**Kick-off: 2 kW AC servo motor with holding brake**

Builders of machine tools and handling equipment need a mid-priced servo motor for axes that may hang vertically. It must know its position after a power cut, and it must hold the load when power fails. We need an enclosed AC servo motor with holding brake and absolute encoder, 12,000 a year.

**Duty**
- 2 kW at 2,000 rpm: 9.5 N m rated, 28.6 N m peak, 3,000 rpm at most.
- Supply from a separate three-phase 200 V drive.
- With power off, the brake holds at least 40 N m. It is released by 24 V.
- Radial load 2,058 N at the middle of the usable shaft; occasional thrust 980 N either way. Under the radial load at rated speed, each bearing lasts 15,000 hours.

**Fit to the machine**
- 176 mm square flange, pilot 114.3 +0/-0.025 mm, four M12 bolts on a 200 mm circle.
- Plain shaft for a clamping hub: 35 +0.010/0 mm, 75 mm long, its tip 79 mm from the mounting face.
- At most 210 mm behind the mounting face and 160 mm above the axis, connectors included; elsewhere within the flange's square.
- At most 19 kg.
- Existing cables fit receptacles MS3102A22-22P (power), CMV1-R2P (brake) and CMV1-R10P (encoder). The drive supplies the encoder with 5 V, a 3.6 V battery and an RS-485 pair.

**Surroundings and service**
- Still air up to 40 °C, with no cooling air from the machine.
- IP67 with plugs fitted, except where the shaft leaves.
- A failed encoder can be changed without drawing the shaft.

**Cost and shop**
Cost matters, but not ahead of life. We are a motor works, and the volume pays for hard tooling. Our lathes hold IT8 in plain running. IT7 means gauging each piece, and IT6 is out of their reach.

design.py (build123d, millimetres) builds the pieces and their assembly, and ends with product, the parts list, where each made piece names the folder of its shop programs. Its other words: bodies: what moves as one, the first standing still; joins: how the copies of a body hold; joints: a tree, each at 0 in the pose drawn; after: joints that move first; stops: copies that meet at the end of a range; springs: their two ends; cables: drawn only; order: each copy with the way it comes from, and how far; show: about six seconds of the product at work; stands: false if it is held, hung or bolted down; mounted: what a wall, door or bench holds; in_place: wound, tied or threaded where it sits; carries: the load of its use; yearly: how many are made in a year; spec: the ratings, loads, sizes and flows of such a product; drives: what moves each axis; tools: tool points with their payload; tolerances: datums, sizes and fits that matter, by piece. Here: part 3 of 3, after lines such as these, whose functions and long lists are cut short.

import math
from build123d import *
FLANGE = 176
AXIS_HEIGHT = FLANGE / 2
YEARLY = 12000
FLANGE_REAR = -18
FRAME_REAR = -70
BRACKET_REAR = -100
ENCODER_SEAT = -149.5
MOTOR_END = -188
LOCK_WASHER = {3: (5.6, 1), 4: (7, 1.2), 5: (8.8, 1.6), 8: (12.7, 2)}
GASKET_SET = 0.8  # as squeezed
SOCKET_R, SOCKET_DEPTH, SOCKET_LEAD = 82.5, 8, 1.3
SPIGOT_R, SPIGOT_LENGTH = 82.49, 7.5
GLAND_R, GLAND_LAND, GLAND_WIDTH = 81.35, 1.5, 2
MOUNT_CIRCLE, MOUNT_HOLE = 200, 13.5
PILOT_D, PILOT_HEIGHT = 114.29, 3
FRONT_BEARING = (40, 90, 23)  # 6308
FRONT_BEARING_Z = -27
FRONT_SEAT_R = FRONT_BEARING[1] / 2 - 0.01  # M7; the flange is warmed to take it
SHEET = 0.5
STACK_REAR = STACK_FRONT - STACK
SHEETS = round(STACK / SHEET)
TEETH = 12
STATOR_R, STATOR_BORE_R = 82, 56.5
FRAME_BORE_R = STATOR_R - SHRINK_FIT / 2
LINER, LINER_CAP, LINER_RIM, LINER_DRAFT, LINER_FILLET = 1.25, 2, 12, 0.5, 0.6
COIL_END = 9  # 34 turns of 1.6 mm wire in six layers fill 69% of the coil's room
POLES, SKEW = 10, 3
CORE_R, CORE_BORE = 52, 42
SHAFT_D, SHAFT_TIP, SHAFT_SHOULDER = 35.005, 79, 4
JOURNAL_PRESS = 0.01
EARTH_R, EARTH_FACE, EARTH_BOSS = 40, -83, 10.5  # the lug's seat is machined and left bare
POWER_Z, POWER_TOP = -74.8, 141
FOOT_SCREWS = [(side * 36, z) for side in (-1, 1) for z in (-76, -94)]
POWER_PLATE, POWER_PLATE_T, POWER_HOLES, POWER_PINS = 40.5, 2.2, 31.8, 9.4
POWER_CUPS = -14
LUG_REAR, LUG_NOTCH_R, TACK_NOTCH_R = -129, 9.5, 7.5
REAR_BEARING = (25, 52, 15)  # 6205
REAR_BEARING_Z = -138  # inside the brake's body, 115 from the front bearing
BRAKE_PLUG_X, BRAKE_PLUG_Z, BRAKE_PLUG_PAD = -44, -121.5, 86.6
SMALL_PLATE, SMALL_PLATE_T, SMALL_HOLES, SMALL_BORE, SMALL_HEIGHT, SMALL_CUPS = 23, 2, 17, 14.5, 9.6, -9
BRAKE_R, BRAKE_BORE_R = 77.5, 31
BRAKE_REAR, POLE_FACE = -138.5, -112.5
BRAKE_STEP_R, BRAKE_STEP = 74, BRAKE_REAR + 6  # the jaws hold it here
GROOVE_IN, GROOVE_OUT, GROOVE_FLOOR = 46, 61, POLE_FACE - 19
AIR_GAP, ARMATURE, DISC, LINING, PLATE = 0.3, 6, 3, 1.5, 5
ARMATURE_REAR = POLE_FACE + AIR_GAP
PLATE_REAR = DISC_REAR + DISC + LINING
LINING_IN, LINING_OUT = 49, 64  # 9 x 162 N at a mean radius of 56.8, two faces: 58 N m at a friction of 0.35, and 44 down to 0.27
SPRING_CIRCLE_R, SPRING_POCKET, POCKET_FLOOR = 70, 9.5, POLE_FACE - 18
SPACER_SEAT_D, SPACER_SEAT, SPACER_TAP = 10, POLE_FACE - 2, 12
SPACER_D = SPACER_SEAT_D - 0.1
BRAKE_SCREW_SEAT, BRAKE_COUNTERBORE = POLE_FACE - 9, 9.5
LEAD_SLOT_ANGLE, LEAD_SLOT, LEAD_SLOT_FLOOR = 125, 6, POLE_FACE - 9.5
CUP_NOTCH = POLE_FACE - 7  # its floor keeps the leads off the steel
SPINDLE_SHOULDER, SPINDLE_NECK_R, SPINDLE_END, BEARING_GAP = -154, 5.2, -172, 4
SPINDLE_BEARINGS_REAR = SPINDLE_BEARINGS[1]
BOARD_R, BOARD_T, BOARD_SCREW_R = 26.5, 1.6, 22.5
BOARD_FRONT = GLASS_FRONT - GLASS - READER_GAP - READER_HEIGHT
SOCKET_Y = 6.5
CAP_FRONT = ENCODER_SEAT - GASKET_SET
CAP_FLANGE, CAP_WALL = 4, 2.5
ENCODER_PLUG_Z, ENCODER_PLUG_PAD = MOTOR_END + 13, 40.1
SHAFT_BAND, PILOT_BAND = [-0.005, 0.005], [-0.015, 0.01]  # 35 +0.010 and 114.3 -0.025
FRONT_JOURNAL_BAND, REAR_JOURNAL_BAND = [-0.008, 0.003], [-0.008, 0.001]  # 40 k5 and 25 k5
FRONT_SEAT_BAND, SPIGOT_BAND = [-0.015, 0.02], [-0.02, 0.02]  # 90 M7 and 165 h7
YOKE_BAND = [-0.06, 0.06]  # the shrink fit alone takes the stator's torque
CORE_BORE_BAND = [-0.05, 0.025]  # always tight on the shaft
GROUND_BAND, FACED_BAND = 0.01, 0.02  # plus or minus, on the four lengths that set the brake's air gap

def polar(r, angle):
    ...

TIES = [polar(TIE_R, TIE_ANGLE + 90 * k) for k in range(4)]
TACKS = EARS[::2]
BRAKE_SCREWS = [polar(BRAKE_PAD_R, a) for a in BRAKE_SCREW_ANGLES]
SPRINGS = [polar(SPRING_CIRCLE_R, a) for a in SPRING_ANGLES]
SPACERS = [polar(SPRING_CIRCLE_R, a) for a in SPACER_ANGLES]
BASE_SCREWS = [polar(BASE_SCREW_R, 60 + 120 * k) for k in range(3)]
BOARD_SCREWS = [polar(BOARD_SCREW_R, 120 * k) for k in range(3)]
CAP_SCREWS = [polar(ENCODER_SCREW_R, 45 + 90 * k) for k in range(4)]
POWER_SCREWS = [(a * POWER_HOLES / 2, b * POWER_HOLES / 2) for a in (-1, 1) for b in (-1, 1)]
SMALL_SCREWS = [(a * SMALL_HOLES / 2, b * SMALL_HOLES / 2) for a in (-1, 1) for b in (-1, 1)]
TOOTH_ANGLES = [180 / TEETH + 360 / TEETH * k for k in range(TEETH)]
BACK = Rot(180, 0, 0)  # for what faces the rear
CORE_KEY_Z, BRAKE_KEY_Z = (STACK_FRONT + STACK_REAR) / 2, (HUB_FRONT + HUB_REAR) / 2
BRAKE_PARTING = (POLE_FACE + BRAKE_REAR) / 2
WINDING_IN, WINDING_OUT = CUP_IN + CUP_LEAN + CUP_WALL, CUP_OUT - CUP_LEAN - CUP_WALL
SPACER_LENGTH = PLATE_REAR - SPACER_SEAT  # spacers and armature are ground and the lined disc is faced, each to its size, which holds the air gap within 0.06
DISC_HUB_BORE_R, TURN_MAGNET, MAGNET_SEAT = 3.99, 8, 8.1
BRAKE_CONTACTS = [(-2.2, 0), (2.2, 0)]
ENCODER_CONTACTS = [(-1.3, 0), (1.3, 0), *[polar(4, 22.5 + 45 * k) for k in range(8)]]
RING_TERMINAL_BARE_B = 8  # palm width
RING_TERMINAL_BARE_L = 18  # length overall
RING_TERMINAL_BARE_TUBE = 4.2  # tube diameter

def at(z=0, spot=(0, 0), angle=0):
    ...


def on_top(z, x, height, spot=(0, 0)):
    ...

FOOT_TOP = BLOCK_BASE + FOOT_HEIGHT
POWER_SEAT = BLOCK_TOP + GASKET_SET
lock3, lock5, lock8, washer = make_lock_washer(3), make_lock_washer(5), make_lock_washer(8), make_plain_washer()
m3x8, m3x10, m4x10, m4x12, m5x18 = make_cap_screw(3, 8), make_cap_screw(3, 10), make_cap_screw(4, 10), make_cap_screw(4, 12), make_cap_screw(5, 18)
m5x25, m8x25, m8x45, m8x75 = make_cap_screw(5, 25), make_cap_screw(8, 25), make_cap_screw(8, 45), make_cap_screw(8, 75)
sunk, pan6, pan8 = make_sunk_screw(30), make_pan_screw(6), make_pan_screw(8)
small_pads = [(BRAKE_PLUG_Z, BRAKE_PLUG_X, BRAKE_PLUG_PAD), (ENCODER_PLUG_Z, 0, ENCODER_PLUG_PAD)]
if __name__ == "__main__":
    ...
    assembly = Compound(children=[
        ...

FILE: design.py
        *[at(BRACKET_REAR - LOCK_WASHER[8][1], spot) * BACK * m8x45 for spot in TACKS],  # Bracket screw
        *[at(LUG_REAR - LOCK_WASHER[8][1], spot) * BACK * m8x75 for spot in TIES],  # Housing screw
        *[at(BRAKE_SCREW_SEAT, spot) * m5x25 for spot in BRAKE_SCREWS],  # Brake screw
        *[at(PLATE_REAR + PLATE, spot) * sunk for spot in SPACERS],  # Plate screw
        *[at(ENCODER_SEAT, spot) * BACK * m3x8 for spot in BASE_SCREWS],  # Base screw
        *[at(BOARD_FRONT - BOARD_T, spot) * BACK * pan6 for spot in BOARD_SCREWS],  # Board screw
        *[at(CAP_FRONT - CAP_FLANGE, spot) * BACK * m4x10 for spot in CAP_SCREWS],  # Encoder cover screw
        *[on_top(z, x, FOOT_TOP) * washer for x, z in FOOT_SCREWS],  # Washer M5
        *[on_top(z, x, FOOT_TOP + 1) * lock5 for x, z in FOOT_SCREWS],  # Lock washer M5
        *[on_top(z, x, FOOT_TOP + 1 + LOCK_WASHER[5][1]) * m5x18 for x, z in FOOT_SCREWS],  # Block screw
        *[on_top(POWER_Z, 0, POWER_SEAT + POWER_PLATE_T, spot) * lock3 for spot in POWER_SCREWS],  # Lock washer M3
        *[on_top(POWER_Z, 0, POWER_SEAT + POWER_PLATE_T + LOCK_WASHER[3][1], spot) * m3x10 for spot in POWER_SCREWS],  # Power receptacle screw
        *[on_top(z, x, pad + GASKET_SET + SMALL_PLATE_T, spot) * pan8 for z, x, pad in small_pads for spot in SMALL_SCREWS],  # Small receptacle screw
    ])


# ---------------------------------------------------------------- wiring


def stop(spot, way):
    """A point of a lead and its direction, from the motor's frame."""
    return ["stator", [spot[2], spot[0], AXIS_HEIGHT + spot[1]], [way[2], way[0], way[1]]]


def round_stop(r, angle, z, turn, rise=0):
    return stop((*polar(r, angle), z), (*polar(turn, angle + 90), rise))


def lead(d, finish, *through):
    return {"d": d, "finish": finish, "through": list(through)}


COIL_FACE = STACK_REAR - LINER_CAP - COIL_END


def jumper(first, steps, r, lift, finish):
    """From one tooth's coil to another's, laid round the rear coil ends."""
    turn = math.copysign(1, steps)
    start, end = TOOTH_ANGLES[first] + 2 * turn, TOOTH_ANGLES[first] + steps * 360 / TEETH - 2 * turn
    arcs = 2 * abs(steps) - 1
    laid = [round_stop(r, start + 13 * turn + (end - start - 26 * turn) * k / max(arcs - 1, 1), COIL_FACE - lift, turn) for k in range(arcs)]
    return lead(2, finish, round_stop(r, start, COIL_FACE, turn, -0.7), *laid, round_stop(r, end, COIL_FACE, turn, 0.7))


def from_pin(side, front):
    return stop((side * POWER_PINS / 2, POWER_SEAT + POWER_CUPS, POWER_Z + front * POWER_PINS / 2), (0, -1, 0))


def outer_phase(side, finish):
    return lead(3, finish, from_pin(side, 1), stop((side * 6, 90, -79.5), (side * 0.1, -1, -0.8)), stop((side * 8.3, 80, -84.5), (side * 0.45, -1, -0.35)),
                round_stop(73, 90 - side * 17, -87, -side), round_stop(68, 90 - side * 30, -86, -side, 0.25), round_stop(65.5, 90 - side * 43, COIL_FACE, -side, 0.6))


def brake_lead(z, contact):
    out = (*polar(1, LEAD_SLOT_ANGLE), 0)
    cup = BRAKE_PLUG_Z + contact[0]
    return lead(1.5, "blue rubber", stop((*polar(WINDING_OUT, LEAD_SLOT_ANGLE), z), out), stop((*polar(70, LEAD_SLOT_ANGLE), z), out),
                stop((BRAKE_PLUG_X, 67, z - 1), (-0.1, 1, -0.3)), stop((BRAKE_PLUG_X, BRAKE_PLUG_PAD + GASKET_SET + SMALL_CUPS, cup), (0, 1, -0.1)))


def encoder_core(k, finish):
    """One of six, side by side from the receptacle round the cover's inside to the plug."""
    side, (across, along) = (k - 2.5) * PLUG_PITCH, ENCODER_CORES[k]
    return lead(0.9, finish, stop((across, ENCODER_PLUG_PAD + GASKET_SET + SMALL_CUPS, ENCODER_PLUG_Z + along), (0, -1, -0.6)), stop((6 + side, 20, -182.5), (0.6, -1, -0.15)), stop((17 + side, -3, -183.5), (0.2, -1, 0)),
                stop((18 + side, -17, -183), (0, -1, 0.05)), stop((9, -26 - side, -181.5), (-1, 0, 0.1)), stop((-side, -17, PLUG_AXIS), (0, 1, 0)), stop((-side, -SOCKET_Y - 8, PLUG_AXIS), (0, 1, 0)))


PLUG_AXIS, PLUG_PITCH = BOARD_FRONT - BOARD_T - 2.45, 1.25
ENCODER_CORES = sorted(contact for contact in ENCODER_CONTACTS if contact[1] <= 0)
PHASES = [(1, -1, 62, "red rubber"), (2, 1, 65.3, "white rubber"), (4, 1, 68.6, "black rubber")]  # first tooth, way round, radius of the long jumper, sleeve


def copies(name, count, first=1):
    return [f"{name}-{k}" for k in range(first, first + count)]


def put(names, way, travel):
    return {"put": [names] if isinstance(names, str) else names, "from": way, "travel": travel}


def pairs(first, second, how):
    return [[a, b, how] for a, b in zip(first, second)]


def stacked(names, how):
    return pairs(names, names[1:], how)


FRONT, REAR, ABOVE = [1, 0, 0], [-1, 0, 0], [0, 0, 1]
STAR = ["Tooth end lamination-1", *copies("Tooth lamination", SHEETS - 1)]
YOKE = ["Yoke end lamination-1", *copies("Yoke lamination", SHEETS)]
PACKS = [[f"Rotor end lamination-{k + 1}", *copies("Rotor lamination", SHEETS // 2 - 1, 1 + (SHEETS // 2 - 1) * k)] for k in range(2)]
CORE = PACKS[0] + PACKS[1]
INSULATORS, COILS, SEPARATORS = copies("Insulator", TEETH), copies("Stator coil", TEETH), copies("Phase separator", TEETH)
MAGNETS = copies("Magnet", 2 * POLES)
BLACK = "#17181b paint"
THREADLOCKED = [("Cover screw", 4, "Front flange-1"), ("Brake screw", 3, "Brake housing-1"), ("Plate screw", 3, "Brake body-1"), ("Set screw", 1, "Coupling hub-1"),
                ("Base screw", 3, "Brake housing-1"), ("Board screw", 3, "Encoder base-1"), ("Encoder cover screw", 4, "Brake housing-1")]


def pack(name, sheets, way):
    """The die stacks it as it punches it."""
    return {"group": name, "steps": [put(sheet, way, 3) for sheet in sheets]}


def made(folder, material, finish, **more):
    return {"folder": folder, "material": material, "finish": finish, **more}


def bought(name, material, finish, grams, **more):
    return {"bought": name, "material": material, "finish": finish, "grams": grams, **more}


def screw(name):
    return {"bought": name, "finish": "zinc steel"}


def fit(d, z, size):
    """The band of a diameter about the piece's axis."""
    return {"at": [0, 0, z], "d": d, "size": size}


def socket_fit(face):
    return fit(2 * SOCKET_R, face - SOCKET_DEPTH / 2, "H7")


def spigot_fit(face):
    return fit(2 * SPIGOT_R, face - SPIGOT_LENGTH + GLAND_LAND, SPIGOT_BAND)


def gauged(band, datum, face):
    """A length from one plane face to another."""
    return {"datums": [datum], "features": [{"at": face, "place": band}]}


FRONT_BEARING_MIDDLE, REAR_BEARING_MIDDLE = FRONT_BEARING_Z + FRONT_BEARING[2] / 2, REAR_BEARING_Z + REAR_BEARING[2] / 2
LINING_MIDDLE = (LINING_IN + LINING_OUT) / 2
POWER_UNIT = "box receptacle MS3102A22-22P, 4 pins, 500 V 46 A"
FRONT_UNIT = "deep groove ball bearing 6308-2RS C3, 40 x 90 x 23, 42.3 kN"
REAR_UNIT = "deep groove ball bearing 6205-2RS, anti-creep type, 25 x 52 x 15, 14.8 kN"
SPINDLE_UNIT = "deep groove ball bearing 688-ZZ MC5, 8 x 16 x 5, 1.25 kN"  # the wide radial clearance leaves room for the press on the spindle

product = {
    "name": "AC servo motor 2 kW with holding brake",
    "yearly": YEARLY,
    "pieces": {
        "Front flange": made("front_flange", "aluminium A380", "aluminium"),  # its face is bare and its edges are painted black
        "Bearing cover": made("bearing_cover", "aluminium A380", "cast aluminium"),
        "Stator frame": made("stator_frame", "aluminium A380", BLACK),
        "Rear bracket": made("rear_bracket", "aluminium A380", BLACK),
        "Brake housing": made("brake_housing", "aluminium A380", BLACK),
        "Power block": made("power_block", "aluminium A380", BLACK),
        "Encoder cover": made("encoder_cover", "aluminium A380", BLACK),
        "Shaft": made("shaft", "steel C45", "ground steel"),
        "Balance ring": made("balance_ring", "stainless steel 304", "stainless steel"),
        "Rotor lamination": made("rotor_lamination", "electrical steel M400-50A", "steel"),
        "Rotor end lamination": made("rotor_end_lamination", "electrical steel M400-50A", "steel"),
        "Magnet": bought("arc magnet NdFeB N40SH, R55.5 x R52 x 18, 32 degrees", "neodymium", "nickel", 14),
        "Magnet band": made("magnet_band", "stainless steel 304", "stainless steel"),
        "Core key": bought("parallel key DIN6885 A 10 x 8 x 32, steel C45", "steel C45", "bright steel", 18.6),
        "Tooth lamination": made("tooth_lamination", "electrical steel M400-50A", "steel"),
        "Tooth end lamination": made("tooth_end_lamination", "electrical steel M400-50A", "steel"),
        "Yoke lamination": made("yoke_lamination", "electrical steel M400-50A", "steel"),
        "Yoke end lamination": made("yoke_end_lamination", "electrical steel M400-50A", "steel"),
        "Phase separator": made("phase_separator", "PET", "#f2efe4 plastic", flexible=True),  # polyester film faced with aramid paper, class F
        "Insulator": made("insulator", "PBT-GF30 V0", "#e8dfc4 plastic"),
        "Stator coil": bought("enamelled copper wire 1.6 mm, class F, wound to a motor coil of 34 turns, 200 V 9.6 A", "copper", "copper", 86),
        "Front bearing inner ring": bought(FRONT_UNIT, "bearing steel", "steel", 180),
        "Front bearing outer ring": bought(FRONT_UNIT, "bearing steel", "steel", 450),
        "Front circlip": bought("shaft circlip DIN 471 40 x 1.75, groove 37.5 x 1.85", "spring steel", "blackened spring steel", 6.01, flexible=True),
        "Rear bearing inner ring": bought(REAR_UNIT, "bearing steel", "steel", 40),
        "Rear bearing outer ring": bought(REAR_UNIT, "bearing steel", "steel", 88),
        "Wave washer": bought("wave spring washer for bearing 6205, 51.6 x 43.5 x 0.6, 3.9 high when free, 100 N at 2.4", "spring steel", "bright steel", 2.85, flexible=True),
        "O-ring": {"bought": "ORING 160x1.5", "material": "rubber NBR"},
        "Brake body": made("brake_body", "mild steel S235", "zinc steel"),
        "Coil cup": made("coil_cup", "PBT-GF30 V0", "#2040c0 plastic"),
        "Brake coil": bought("enamelled copper wire 0.5 mm, wound to a brake coil of 576 turns, 24 V 34 W", "copper", "copper", 340),
        "Potting": bought("epoxy potting resin, class F", "epoxy resin", "#b02830 plastic", 13),
        "Brake spring": made("brake_spring", "spring steel", "spring steel"),
        "Brake spacer": made("brake_spacer", "sintered steel", "steel"),
        "Armature": made("armature", "mild steel S235", "blackened steel"),
        "Brake disc": made("brake_disc", "mild steel S235", "blackened steel"),
        "Lining": made("lining", "bakelite", "#6b4028 plastic"),  # a phenolic friction compound for holding brakes, static friction 0.35 to 0.45
        "Brake plate": made("brake_plate", "mild steel S235", "blackened steel"),
        "Brake hub": made("brake_hub", "sintered steel", "steel"),
        "Brake key": bought("parallel key DIN6885 A 8 x 7 x 18, steel C45", "steel C45", "bright steel", 7.1),
        "Hub circlip": bought("shaft circlip DIN 471 30 x 1.5, groove 28.6 x 1.6", "spring steel", "blackened spring steel", 3.16, flexible=True),
        "Coupling hub": made("coupling_hub", "sintered steel", "steel"),
        "Set screw": {"bought": "ISO4026 M4x5"},
        "Coupling slider": made("coupling_slider", "PPS-GF40", "#5a4a38 plastic", flexible=True),
        "Encoder spindle": made("encoder_spindle", "stainless steel 303", "stainless steel"),
        "Spindle bearing inner ring": bought(SPINDLE_UNIT, "bearing steel", "steel", 1.2),
        "Spindle bearing outer ring": bought(SPINDLE_UNIT, "bearing steel", "steel", 2.8),
        "Inner spacer": made("inner_spacer", "stainless steel 303", "stainless steel"),
        "Outer spacer": made("outer_spacer", "stainless steel 303", "stainless steel"),
        "Spindle wave washer": bought("wave spring washer for bearing 625, 15.6 x 12.8 x 0.2, 1.9 high when free, 20 N at 0.9", "spring steel", "bright steel", 0.1, flexible=True),
        "Base dowel": bought("hardened dowel pin 3 m6 x 8, steel, ISO 8734", "hardened steel, 60 HRC", "ground steel", 0.44),
        "Board dowel": bought("hardened dowel pin 2.5 m6 x 6, steel, ISO 8734", "hardened steel, 60 HRC", "ground steel", 0.23),
        "Encoder base": made("encoder_base", "aluminium A380", "cast aluminium"),
        "Disc hub": made("disc_hub", "aluminium 6061-T6", "aluminium"),
        "Code disc": bought("reflective glass code disc 26 x 11.6 x 1, 256 lines and a code track, for reader iC-PZ2656", "glass", "chrome", 1.1),
        "Turn magnet": bought("disc magnet NdFeB N35SH 8 x 2, magnetised across its diameter", "neodymium", "nickel", 0.75),
        "Encoder board": made("encoder_board", "FR4", "green"),
        "Board socket": bought("surface-mounted board socket, 6 pins, keyed and latching, rated for 125 C, 50 V 1 A, within 13 x 8 x 5", "PA9T", "#e8dfc4 plastic", 0.4),
        "Board plug": bought("cable plug for the board socket, 6 pins, keyed and latching, rated for 125 C, 50 V 1 A", "PBT", "white plastic", 0.4),
        "Cover gasket": made("cover_gasket", "rubber NBR", "black rubber"),
        "Block gasket": made("block_gasket", "rubber NBR", "black rubber"),
        "Power gasket": bought("flat gasket for box receptacles of shell size 22", "rubber NBR", "black rubber", 1),
        "Power receptacle": bought(POWER_UNIT, "aluminium", "#24262b paint", 38),
        "Power pin": bought(POWER_UNIT, "brass", "silver", 3),
        "Small gasket": bought("flat gasket for CMV1 receptacles", "rubber NBR", "black rubber", 0.4),
        "Brake receptacle": bought("panel receptacle CMV1-R2P, 2 pins, 200 V 10 A", "zinc", "nickel", 14),
        "Encoder receptacle": bought("panel receptacle CMV1-R10P, 10 pins, 200 V 3 A", "zinc", "nickel", 14),
        "Earth lug": bought("bare ring terminal 2.5 mm2, M4", "copper, tinned", "tin", 1.2),
        "Earth washer": bought("spring lock washer M4, DIN 7980, square section, 4.1 x 7 x 1.2", "zinc steel", "zinc steel", 0.2),
        "Earth screw": screw("ISO4762 M4x10"),
        "Rating label": made("rating_label", "PET", "#d5d8e0 plastic"),
        "Warning label": made("warning_label", "PET", "yellow plastic"),
        "Cover screw": screw("ISO4762 M4x12"),
        "Lock washer M8": bought("spring lock washer M8, DIN 7980, square section, 8.1 x 12.7 x 2", "zinc steel", "zinc steel", 0.99),
        "Flange screw": screw("ISO4762 M8x25"),
        "Bracket screw": screw("ISO4762 M8x45"),
        "Housing screw": screw("ISO4762 M8x75"),
        "Brake screw": screw("ISO4762 M5x25"),
        "Plate screw": screw("ISO10642 M5x30"),
        "Base screw": screw("ISO4762 M3x8"),
        "Board screw": screw("ISO7045 M2.5x6"),

        "Encoder cover screw": screw("ISO4762 M4x10"),
        "Washer M5": screw("ISO7089 M5"),
        "Lock washer M5": bought("spring lock washer M5, DIN 7980, square section, 5.1 x 8.8 x 1.6", "zinc steel", "zinc steel", 0.4),
        "Block screw": screw("ISO4762 M5x18"),
        "Lock washer M3": bought("spring lock washer M3, DIN 7980, square section, 3.1 x 5.6 x 1", "zinc steel", "zinc steel", 0.1),
        "Power receptacle screw": screw("ISO4762 M3x10"),
        "Small receptacle screw": screw("ISO7045 M2.5x8"),
    },
    "bodies": {
        "stator": ["Front flange-1"],
        # The lined disc floats along its hub, the slider across its dogs, and the spindle has bearings of its own; all turn as one
        "rotor": ["Shaft-1", *copies("Balance ring", 2), *CORE, *MAGNETS, "Magnet band-1", "Core key-1", "Front bearing inner ring-1", "Front circlip-1", "Rear bearing inner ring-1",
                  "Brake hub-1", "Brake key-1", "Hub circlip-1", "Brake disc-1", "Lining-1", "Coupling hub-1", "Set screw-1", "Coupling slider-1",
                  "Encoder spindle-1", *copies("Spindle bearing inner ring", 2), "Inner spacer-1", "Disc hub-1", "Code disc-1", "Turn magnet-1"],
        "armature": ["Armature-1"],
    },
    "joins": [
        *[join for sheets in (STAR, YOKE, *PACKS) for join in stacked(sheets, "crimp")],
        *[[sheet, "Stator frame-1", "press"] for sheet in YOKE],
        *pairs(STAR, YOKE[1:], "press"),
        # class F varnish bonds the coils to their bobbins and separators, and the bobbins to the teeth
        *[[name, STAR[SHEETS // 2], "glue"] for name in INSULATORS], *pairs(COILS, INSULATORS, "glue"), *pairs(SEPARATORS, COILS, "glue"),
        *[[name, "Shaft-1", "press"] for name in [*CORE, *copies("Balance ring", 2), "Front bearing inner ring-1", "Rear bearing inner ring-1", "Brake hub-1"]],
        ["Front bearing outer ring-1", "Front flange-1", "press"],
        *[[name, PACKS[k // POLES][0], "glue"] for k, name in enumerate(MAGNETS)],
        *[["Magnet band-1", name, "glue"] for name in copies("Balance ring", 2)],
        ["Coil cup-1", "Brake body-1", "glue"], ["Brake coil-1", "Coil cup-1", "glue"], ["Potting-1", "Brake coil-1", "glue"], ["Potting-1", "Coil cup-1", "glue"],
        ["Lining-1", "Brake disc-1", "overmould"],
        ["Coupling slider-1", "Coupling hub-1", "clamp"], ["Coupling slider-1", "Encoder spindle-1", "clamp"],
        *[[name, "Encoder spindle-1", "press"] for name in [*copies("Spindle bearing inner ring", 2), "Disc hub-1"]],
        ["Spindle bearing outer ring-2", "Encoder base-1", "glue"],
        ["Base dowel-1", "Brake housing-1", "press"], *[[name, "Encoder base-1", "press"] for name in copies("Board dowel", 2)],
        ["Code disc-1", "Disc hub-1", "glue"], ["Turn magnet-1", "Encoder spindle-1", "glue"],
        *[[name, "Power receptacle-1", "press"] for name in copies("Power pin", 4)],  # they come pressed into its insert
        ["Board socket-1", "Encoder board-1", "solder"],
        ["Board plug-1", "Board socket-1", "press"],  # it latches
        # Every screw without a spring washer is set in a medium threadlocker, which a key undoes
        *[[name, part, "glue"] for piece, count, part in THREADLOCKED for name in copies(piece, count)],
        *[[name, "Brake housing-1" if k < 4 else "Encoder cover-1", "glue"] for k, name in enumerate(copies("Small receptacle screw", 8))],
        ["Rating label-1", "Stator frame-1", "glue"], ["Warning label-1", "Stator frame-1", "glue"],
    ],
    "joints": [
        # The brake coil gives 810 ampere turns, and 550 when hot on 22 V; 430 pull the armature over its air gap, against 1,460 N of springs
        {"name": "brake", "type": "slide", "on": "stator", "moves": "armature", "at": [ARMATURE_REAR, 0, AXIS_HEIGHT], "axis": REAR, "range": [0, AIR_GAP]},
        {"name": "shaft", "type": "hinge", "on": "stator", "moves": "rotor", "at": [0, 0, AXIS_HEIGHT], "axis": FRONT, "after": {"brake": AIR_GAP}},
    ],
    "stops": [{"joint": "brake", "at": 0, "between": ["Armature-1", "Lining-1"]}, {"joint": "brake", "at": AIR_GAP, "between": ["Armature-1", "Brake body-1"]}],
    "springs": [{"copy": f"Brake spring-{k + 1}", "from": ["stator", [POCKET_FLOOR, x, AXIS_HEIGHT + y]], "to": ["armature", [ARMATURE_REAR, x, AXIS_HEIGHT + y]]} for k, (x, y) in enumerate(SPRINGS)],
    "drives": [
        # 4 x 34 turns a phase on ten poles give 9.7 N m at 9.6 A and 29 at 31 A when hot, and induce 184 V at 3,000 rpm.
        {"joint": "shaft", "by": ["Stator coil-1", "Magnet-1"], "rated": 9.5, "peak": 28.6, "speed": 18000, "brake": True},
    ],
    "tools": [{"on": "Shaft-1", "at": [(SHAFT_TIP + SHAFT_SHOULDER) / 2, 0, AXIS_HEIGHT], "payload_kg": 210}],
    # Supply. The drive, the brake relay and the stop button are in the cabinet; every lead ends at a receptacle.
    #   200 V three-phase, 9.6 A rated and 31 A peak, from the drive: power receptacle A, B, C, three leads of 2 mm2, four coils in series a phase, star point.
    #     The coils are wound U+ U- V- V+ W+ W- U- U+ V+ V- W- W+ from the first tooth on. The drive limits current and heat, and holds the fuses.
    #   Earth: power receptacle D, a lead of 2 mm2, the lug on the rear bracket; bare joint faces and screw seats carry it to every housing.
    #   24 V DC, 1.4 A, from the brake relay in series with the stop button: brake receptacle, two leads, brake coil.
    #   5 V, 0.1 A, and the 3.6 V battery, from the drive: encoder receptacle, six cores with the RS-485 pair and the shield, board socket.
    #   The board feeds the reader with 5 V and makes 3.3 V for its other chips; on the battery its controller and two turn sensors go on counting. It stores the angle between disc and spindle lug, set in a jig.
    # The brake is wired to its receptacle on the bench, and comes off with its housing. The encoder's receptacle goes into the cover with its cores and plug on.
    # The power and brake leads are 40 mm longer, to be soldered with their receptacles lifted out, and are folded back under them
    "cables": [
        outer_phase(1, PHASES[0][3]),
        lead(3, PHASES[1][3], from_pin(1, -1), stop((2.5, 86, -83.5), (-0.05, -1, -0.25)), stop((4.5, 73, -85), (0.45, -1, 0.05)), stop((*polar(65.5, TOOTH_ANGLES[2] + 1), COIL_FACE), (1, -0.4, 0.6))),
        outer_phase(-1, PHASES[2][3]),
        lead(3, "green rubber", from_pin(-1, -1), stop((-2.5, 86, -83.5), (0.1, -1, -0.25)), stop((-0.5, 70, -83), (0.05, -1, 0.2)), stop((0, EARTH_R + RING_TERMINAL_BARE_L - RING_TERMINAL_BARE_B / 2, EARTH_FACE + RING_TERMINAL_BARE_TUBE / 2), (0, -1, 0))),
        *[jumper((first + turn * skip) % TEETH, turn, 63, 2.5, sleeve) for first, turn, r, sleeve in PHASES for skip in (0, 6)],
        *[jumper(first + turn, 5 * turn, r, 5.5, sleeve) for first, turn, r, sleeve in PHASES],
        jumper(6, 3, 67.5, 2.8, "grey rubber"), jumper(9, 2, 67.5, 2.8, "grey rubber"),  # the star point
        brake_lead(CUP_NOTCH + 3.2, BRAKE_CONTACTS[1]), brake_lead(CUP_NOTCH + 1.5, BRAKE_CONTACTS[0]),
        *[encoder_core(k, f"{colour} rubber") for k, colour in enumerate(["red", "black", "blue", "white", "orange", "green"])],
    ],
    "order": [
        pack("yoke pack", YOKE, REAR),
        pack("tooth pack", STAR, REAR),
        *[{"group": f"coil {k + 1}", "steps": [{"put": [INSULATORS[k]]}, {"put": [COILS[k]], "in_place": "wound"}]} for k in range(TEETH)],
        {"group": "wound teeth", "steps": [{"put": ["@tooth pack"]}, *[put(f"@coil {k + 1}", [0, *polar(1, a)], 25) for k, a in enumerate(TOOTH_ANGLES)], put(SEPARATORS, REAR, 65)]},
        # The frame is shrunk onto the bare yoke, and only then are its two registers turned
        {"group": "frame and yoke", "steps": [{"put": ["Stator frame-1"]}, put("@yoke pack", FRONT, 60)]},
        # Three guide pins in the yoke's slots lead the dovetails in, and a mandrel keeps the bore round; then the stator is dipped in varnish
        {"group": "wound frame", "steps": [{"put": ["@frame and yoke"]}, put("@wound teeth", REAR, 70)]},
        pack("front pack", PACKS[0], REAR),
        pack("rear pack", PACKS[1], FRONT),
        {"group": "rotor", "steps": [
            {"put": ["Shaft-1"]}, put("Balance ring-1", REAR, 120), put("Core key-1", [0, 1, 0], 20), put("@front pack", REAR, 120), put(MAGNETS[:POLES], REAR, 30),
            put("@rear pack", REAR, 120), put(MAGNETS[POLES:], REAR, 30), put("Balance ring-2", REAR, 85), put("Magnet band-1", REAR, 60)]},
        {"group": "bracket", "steps": [{"put": ["Rear bracket-1"]}, put("Earth lug-1", FRONT, 20), put("Earth washer-1", FRONT, 20), put("Earth screw-1", FRONT, 30)]},
        {"group": "friction disc", "steps": [{"put": ["Brake disc-1"]}, put("Lining-1", FRONT, 10)]},  # the mould presses it on
        # A mandrel centres the disc, and a press holds the plate down for its screws; then the brake is run in and tested
        {"group": "brake", "steps": [
            {"put": ["Brake body-1"]}, put("Coil cup-1", FRONT, 25), put("Brake coil-1", FRONT, 25), {"put": ["Potting-1"], "in_place": "poured"}, put(copies("Brake spring", len(SPRINGS)), FRONT, 30),
            put(copies("Brake spacer", len(SPACERS)), FRONT, 20), put("Armature-1", FRONT, 30), put("@friction disc", FRONT, 25), put("Brake plate-1", FRONT, 20), put(copies("Plate screw", 3), FRONT, 40)]},
        {"group": "brake in its housing", "steps": [
            {"put": ["Brake housing-1"]}, put("Base dowel-1", REAR, 12), put("Wave washer-1", FRONT, 45), put("@brake", FRONT, 50), put(copies("Brake screw", 3), FRONT, 60),
            put("Small gasket-1", ABOVE, 15), put("Brake receptacle-1", ABOVE, 20), put(copies("Small receptacle screw", 4), ABOVE, 20)]},
        {"group": "board", "steps": [{"put": ["Encoder board-1"]}, put("Board socket-1", REAR, 8)]},
        {"group": "spindle", "steps": [
            {"put": ["Encoder spindle-1"]}, put(["Spindle bearing inner ring-1", "Spindle bearing outer ring-1"], REAR, 25), put("Inner spacer-1", REAR, 20), put("Spindle wave washer-1", REAR, 20),
            put("Outer spacer-1", REAR, 20), put(["Spindle bearing inner ring-2", "Spindle bearing outer ring-2"], REAR, 15)]},
        {"group": "encoder", "steps": [
            {"put": ["Encoder base-1"]}, put(copies("Board dowel", 2), REAR, 10), put("@spindle", FRONT, 30), put("Disc hub-1", REAR, 15), put("Turn magnet-1", REAR, 10), put("Code disc-1", REAR, 10),
            put("@board", REAR, 10), put(copies("Board screw", 3), REAR, 12)]},
        {"group": "encoder cover", "steps": [
            {"put": ["Encoder cover-1"]}, put("Small gasket-2", ABOVE, 15), put("Encoder receptacle-1", ABOVE, 20), put(copies("Small receptacle screw", 4, 5), ABOVE, 20)]},
        # The motor is built up round its shaft. To press on a bearing or the brake's hub, the anvil bears on the shaft's other end, which stands free
        {"put": ["@rotor"]},
        put("Front flange-1", FRONT, 115),
        put(["Front bearing inner ring-1", "Front bearing outer ring-1"], FRONT, 110),
        put("Front circlip-1", FRONT, 95),
        put("Bearing cover-1", FRONT, 95),
        put(copies("Cover screw", 4), FRONT, 20),
        put("O-ring-1", REAR, 20),
        put("@wound frame", REAR, 135),
        put(copies("Lock washer M8", 4), FRONT, 20),
        put(copies("Flange screw", 4), FRONT, 40),
        put("O-ring-2", REAR, 20),
        put("@bracket", REAR, 80),
        put(copies("Lock washer M8", 2, 5), REAR, 15),
        put(copies("Bracket screw", 2), REAR, 55),
        {"put": ["Brake key-1"], "path": [[0, 12, 0], [-60, 0, 0]]},
        put("Brake hub-1", REAR, 60),
        put("Hub circlip-1", REAR, 35),
        put(["Rear bearing inner ring-1", "Rear bearing outer ring-1"], REAR, 30),
        # Direct current holds the rotor, and a gauge on the bracket carries the rear bearing and sets the hub's angle while its screw is tightened
        put("Coupling hub-1", REAR, 15),
        put("Set screw-1", [0, 1, 0], 12),
        put("O-ring-3", REAR, 50),
        put("@brake in its housing", REAR, 60),  # the shaft is turned until the hub finds the disc
        put(copies("Lock washer M8", 4, 7), REAR, 20),
        put(copies("Housing screw", 4), REAR, 90),
        put("Coupling slider-1", REAR, 15),
        put("@encoder", REAR, 20),
        put(copies("Base screw", 3), REAR, 40),
        put("Board plug-1", [0, 0, -1], 8),
        put("Cover gasket-1", REAR, 40),
        put("@encoder cover", REAR, 40),
        put(copies("Encoder cover screw", 4), REAR, 50),
        put("Block gasket-1", ABOVE, 15),
        put("Power block-1", ABOVE, 20),
        put(copies("Washer M5", 4), ABOVE, 15),
        put(copies("Lock washer M5", 4), ABOVE, 15),
        put(copies("Block screw", 4), ABOVE, 30),
        put("Power gasket-1", ABOVE, 15),
        put(["Power receptacle-1", *copies("Power pin", 4)], ABOVE, 25),
        put(copies("Lock washer M3", 4), ABOVE, 25),
        put(copies("Power receptacle screw", 4), ABOVE, 35),
        put("Rating label-1", [0, -1, 0], 10),
        put("Warning label-1", [0, 1, 0], 10),
    ],
    "show": [
        {"move": {"brake": AIR_GAP}, "seconds": 0.4},
        {"move": {"shaft": 90}, "seconds": 0.7},
        {"move": {"shaft": 900}, "seconds": 2.4},
        {"move": {"shaft": 0}, "seconds": 2.1},
        {"move": {"brake": 0}, "seconds": 0.4},
    ],
    "carries": [{"on": ["Shaft-1"], "newtons": 2058}],  # 3,080 N on the front bearing and 1,020 on the rear: 21,600 and 25,400 hours at 2,000 rpm
    "tolerances": {
        "Shaft": {"features": [fit(SHAFT_D, SHAFT_TIP / 2, SHAFT_BAND), fit(FRONT_BEARING[0] + JOURNAL_PRESS, FRONT_BEARING_MIDDLE, FRONT_JOURNAL_BAND),
                               fit(REAR_BEARING[0] + JOURNAL_PRESS, REAR_BEARING_MIDDLE, REAR_JOURNAL_BAND)]},
        "Front flange": {"features": [fit(PILOT_D, PILOT_HEIGHT / 2, PILOT_BAND), fit(2 * FRONT_SEAT_R, FRONT_BEARING_MIDDLE, FRONT_SEAT_BAND), spigot_fit(FLANGE_REAR)]},
        "Stator frame": {"features": [fit(2 * FRAME_BORE_R, CORE_KEY_Z, "JS7"), socket_fit(FLANGE_REAR), spigot_fit(FRAME_REAR)]},
        "Rear bracket": {"features": [socket_fit(FRAME_REAR), spigot_fit(BRACKET_REAR)]},
        "Brake housing": {"features": [socket_fit(BRACKET_REAR)]},
        **{name: {"features": [fit(2 * STATOR_R, SHEET / 2, YOKE_BAND)]} for name in ("Yoke lamination", "Yoke end lamination")},
        **{name: {"features": [fit(CORE_BORE, SHEET / 2, CORE_BORE_BAND)]} for name in ("Rotor lamination", "Rotor end lamination")},
        "Disc hub": {"features": [fit(2 * DISC_HUB_BORE_R, (SPINDLE_BEARINGS_REAR + SPINDLE_END) / 2, "H6")]},
        "Brake body": {"datums": [[(BRAKE_BORE_R + GROOVE_IN) / 2, 0, POLE_FACE], [BRAKE_BORE_R, 0, BRAKE_PARTING], [*BRAKE_SCREWS[0], BRAKE_STEP]],
                       "features": [{"at": [x + SPACER_D / 3, y, SPACER_SEAT], "place": FACED_BAND} for x, y in SPACERS]},
        "Brake spacer": gauged(GROUND_BAND, [SPACER_D / 3, 0, 0], [SPACER_D / 3, 0, SPACER_LENGTH]),
        "Armature": gauged(GROUND_BAND, [LINING_MIDDLE, 0, 0], [LINING_MIDDLE, 0, ARMATURE]),
        "Lining": gauged(FACED_BAND, [LINING_MIDDLE, 0, -LINING], [LINING_MIDDLE, 0, DISC + LINING]),
    },
    "stands": False,
    "mounted": ["Front flange-1"],
    "spec": {
        "size": [SHAFT_TIP - MOTOR_END, FLANGE, AXIS_HEIGHT + POWER_TOP],
        "grams": 17000,
        "mates": [["Front flange-1", f"PCD {MOUNT_CIRCLE}"]],
        "volts": 200,
        "watts": 2000,
        "ip": 67,  # with the plugs on, and not at the shaft
        "loads": [{"joint": "shaft", "newton_metres": 28.6}, {"on": "Shaft-1", "newtons": 980, "way": REAR, "at": [SHAFT_TIP, 0, AXIS_HEIGHT]}],
    },
}
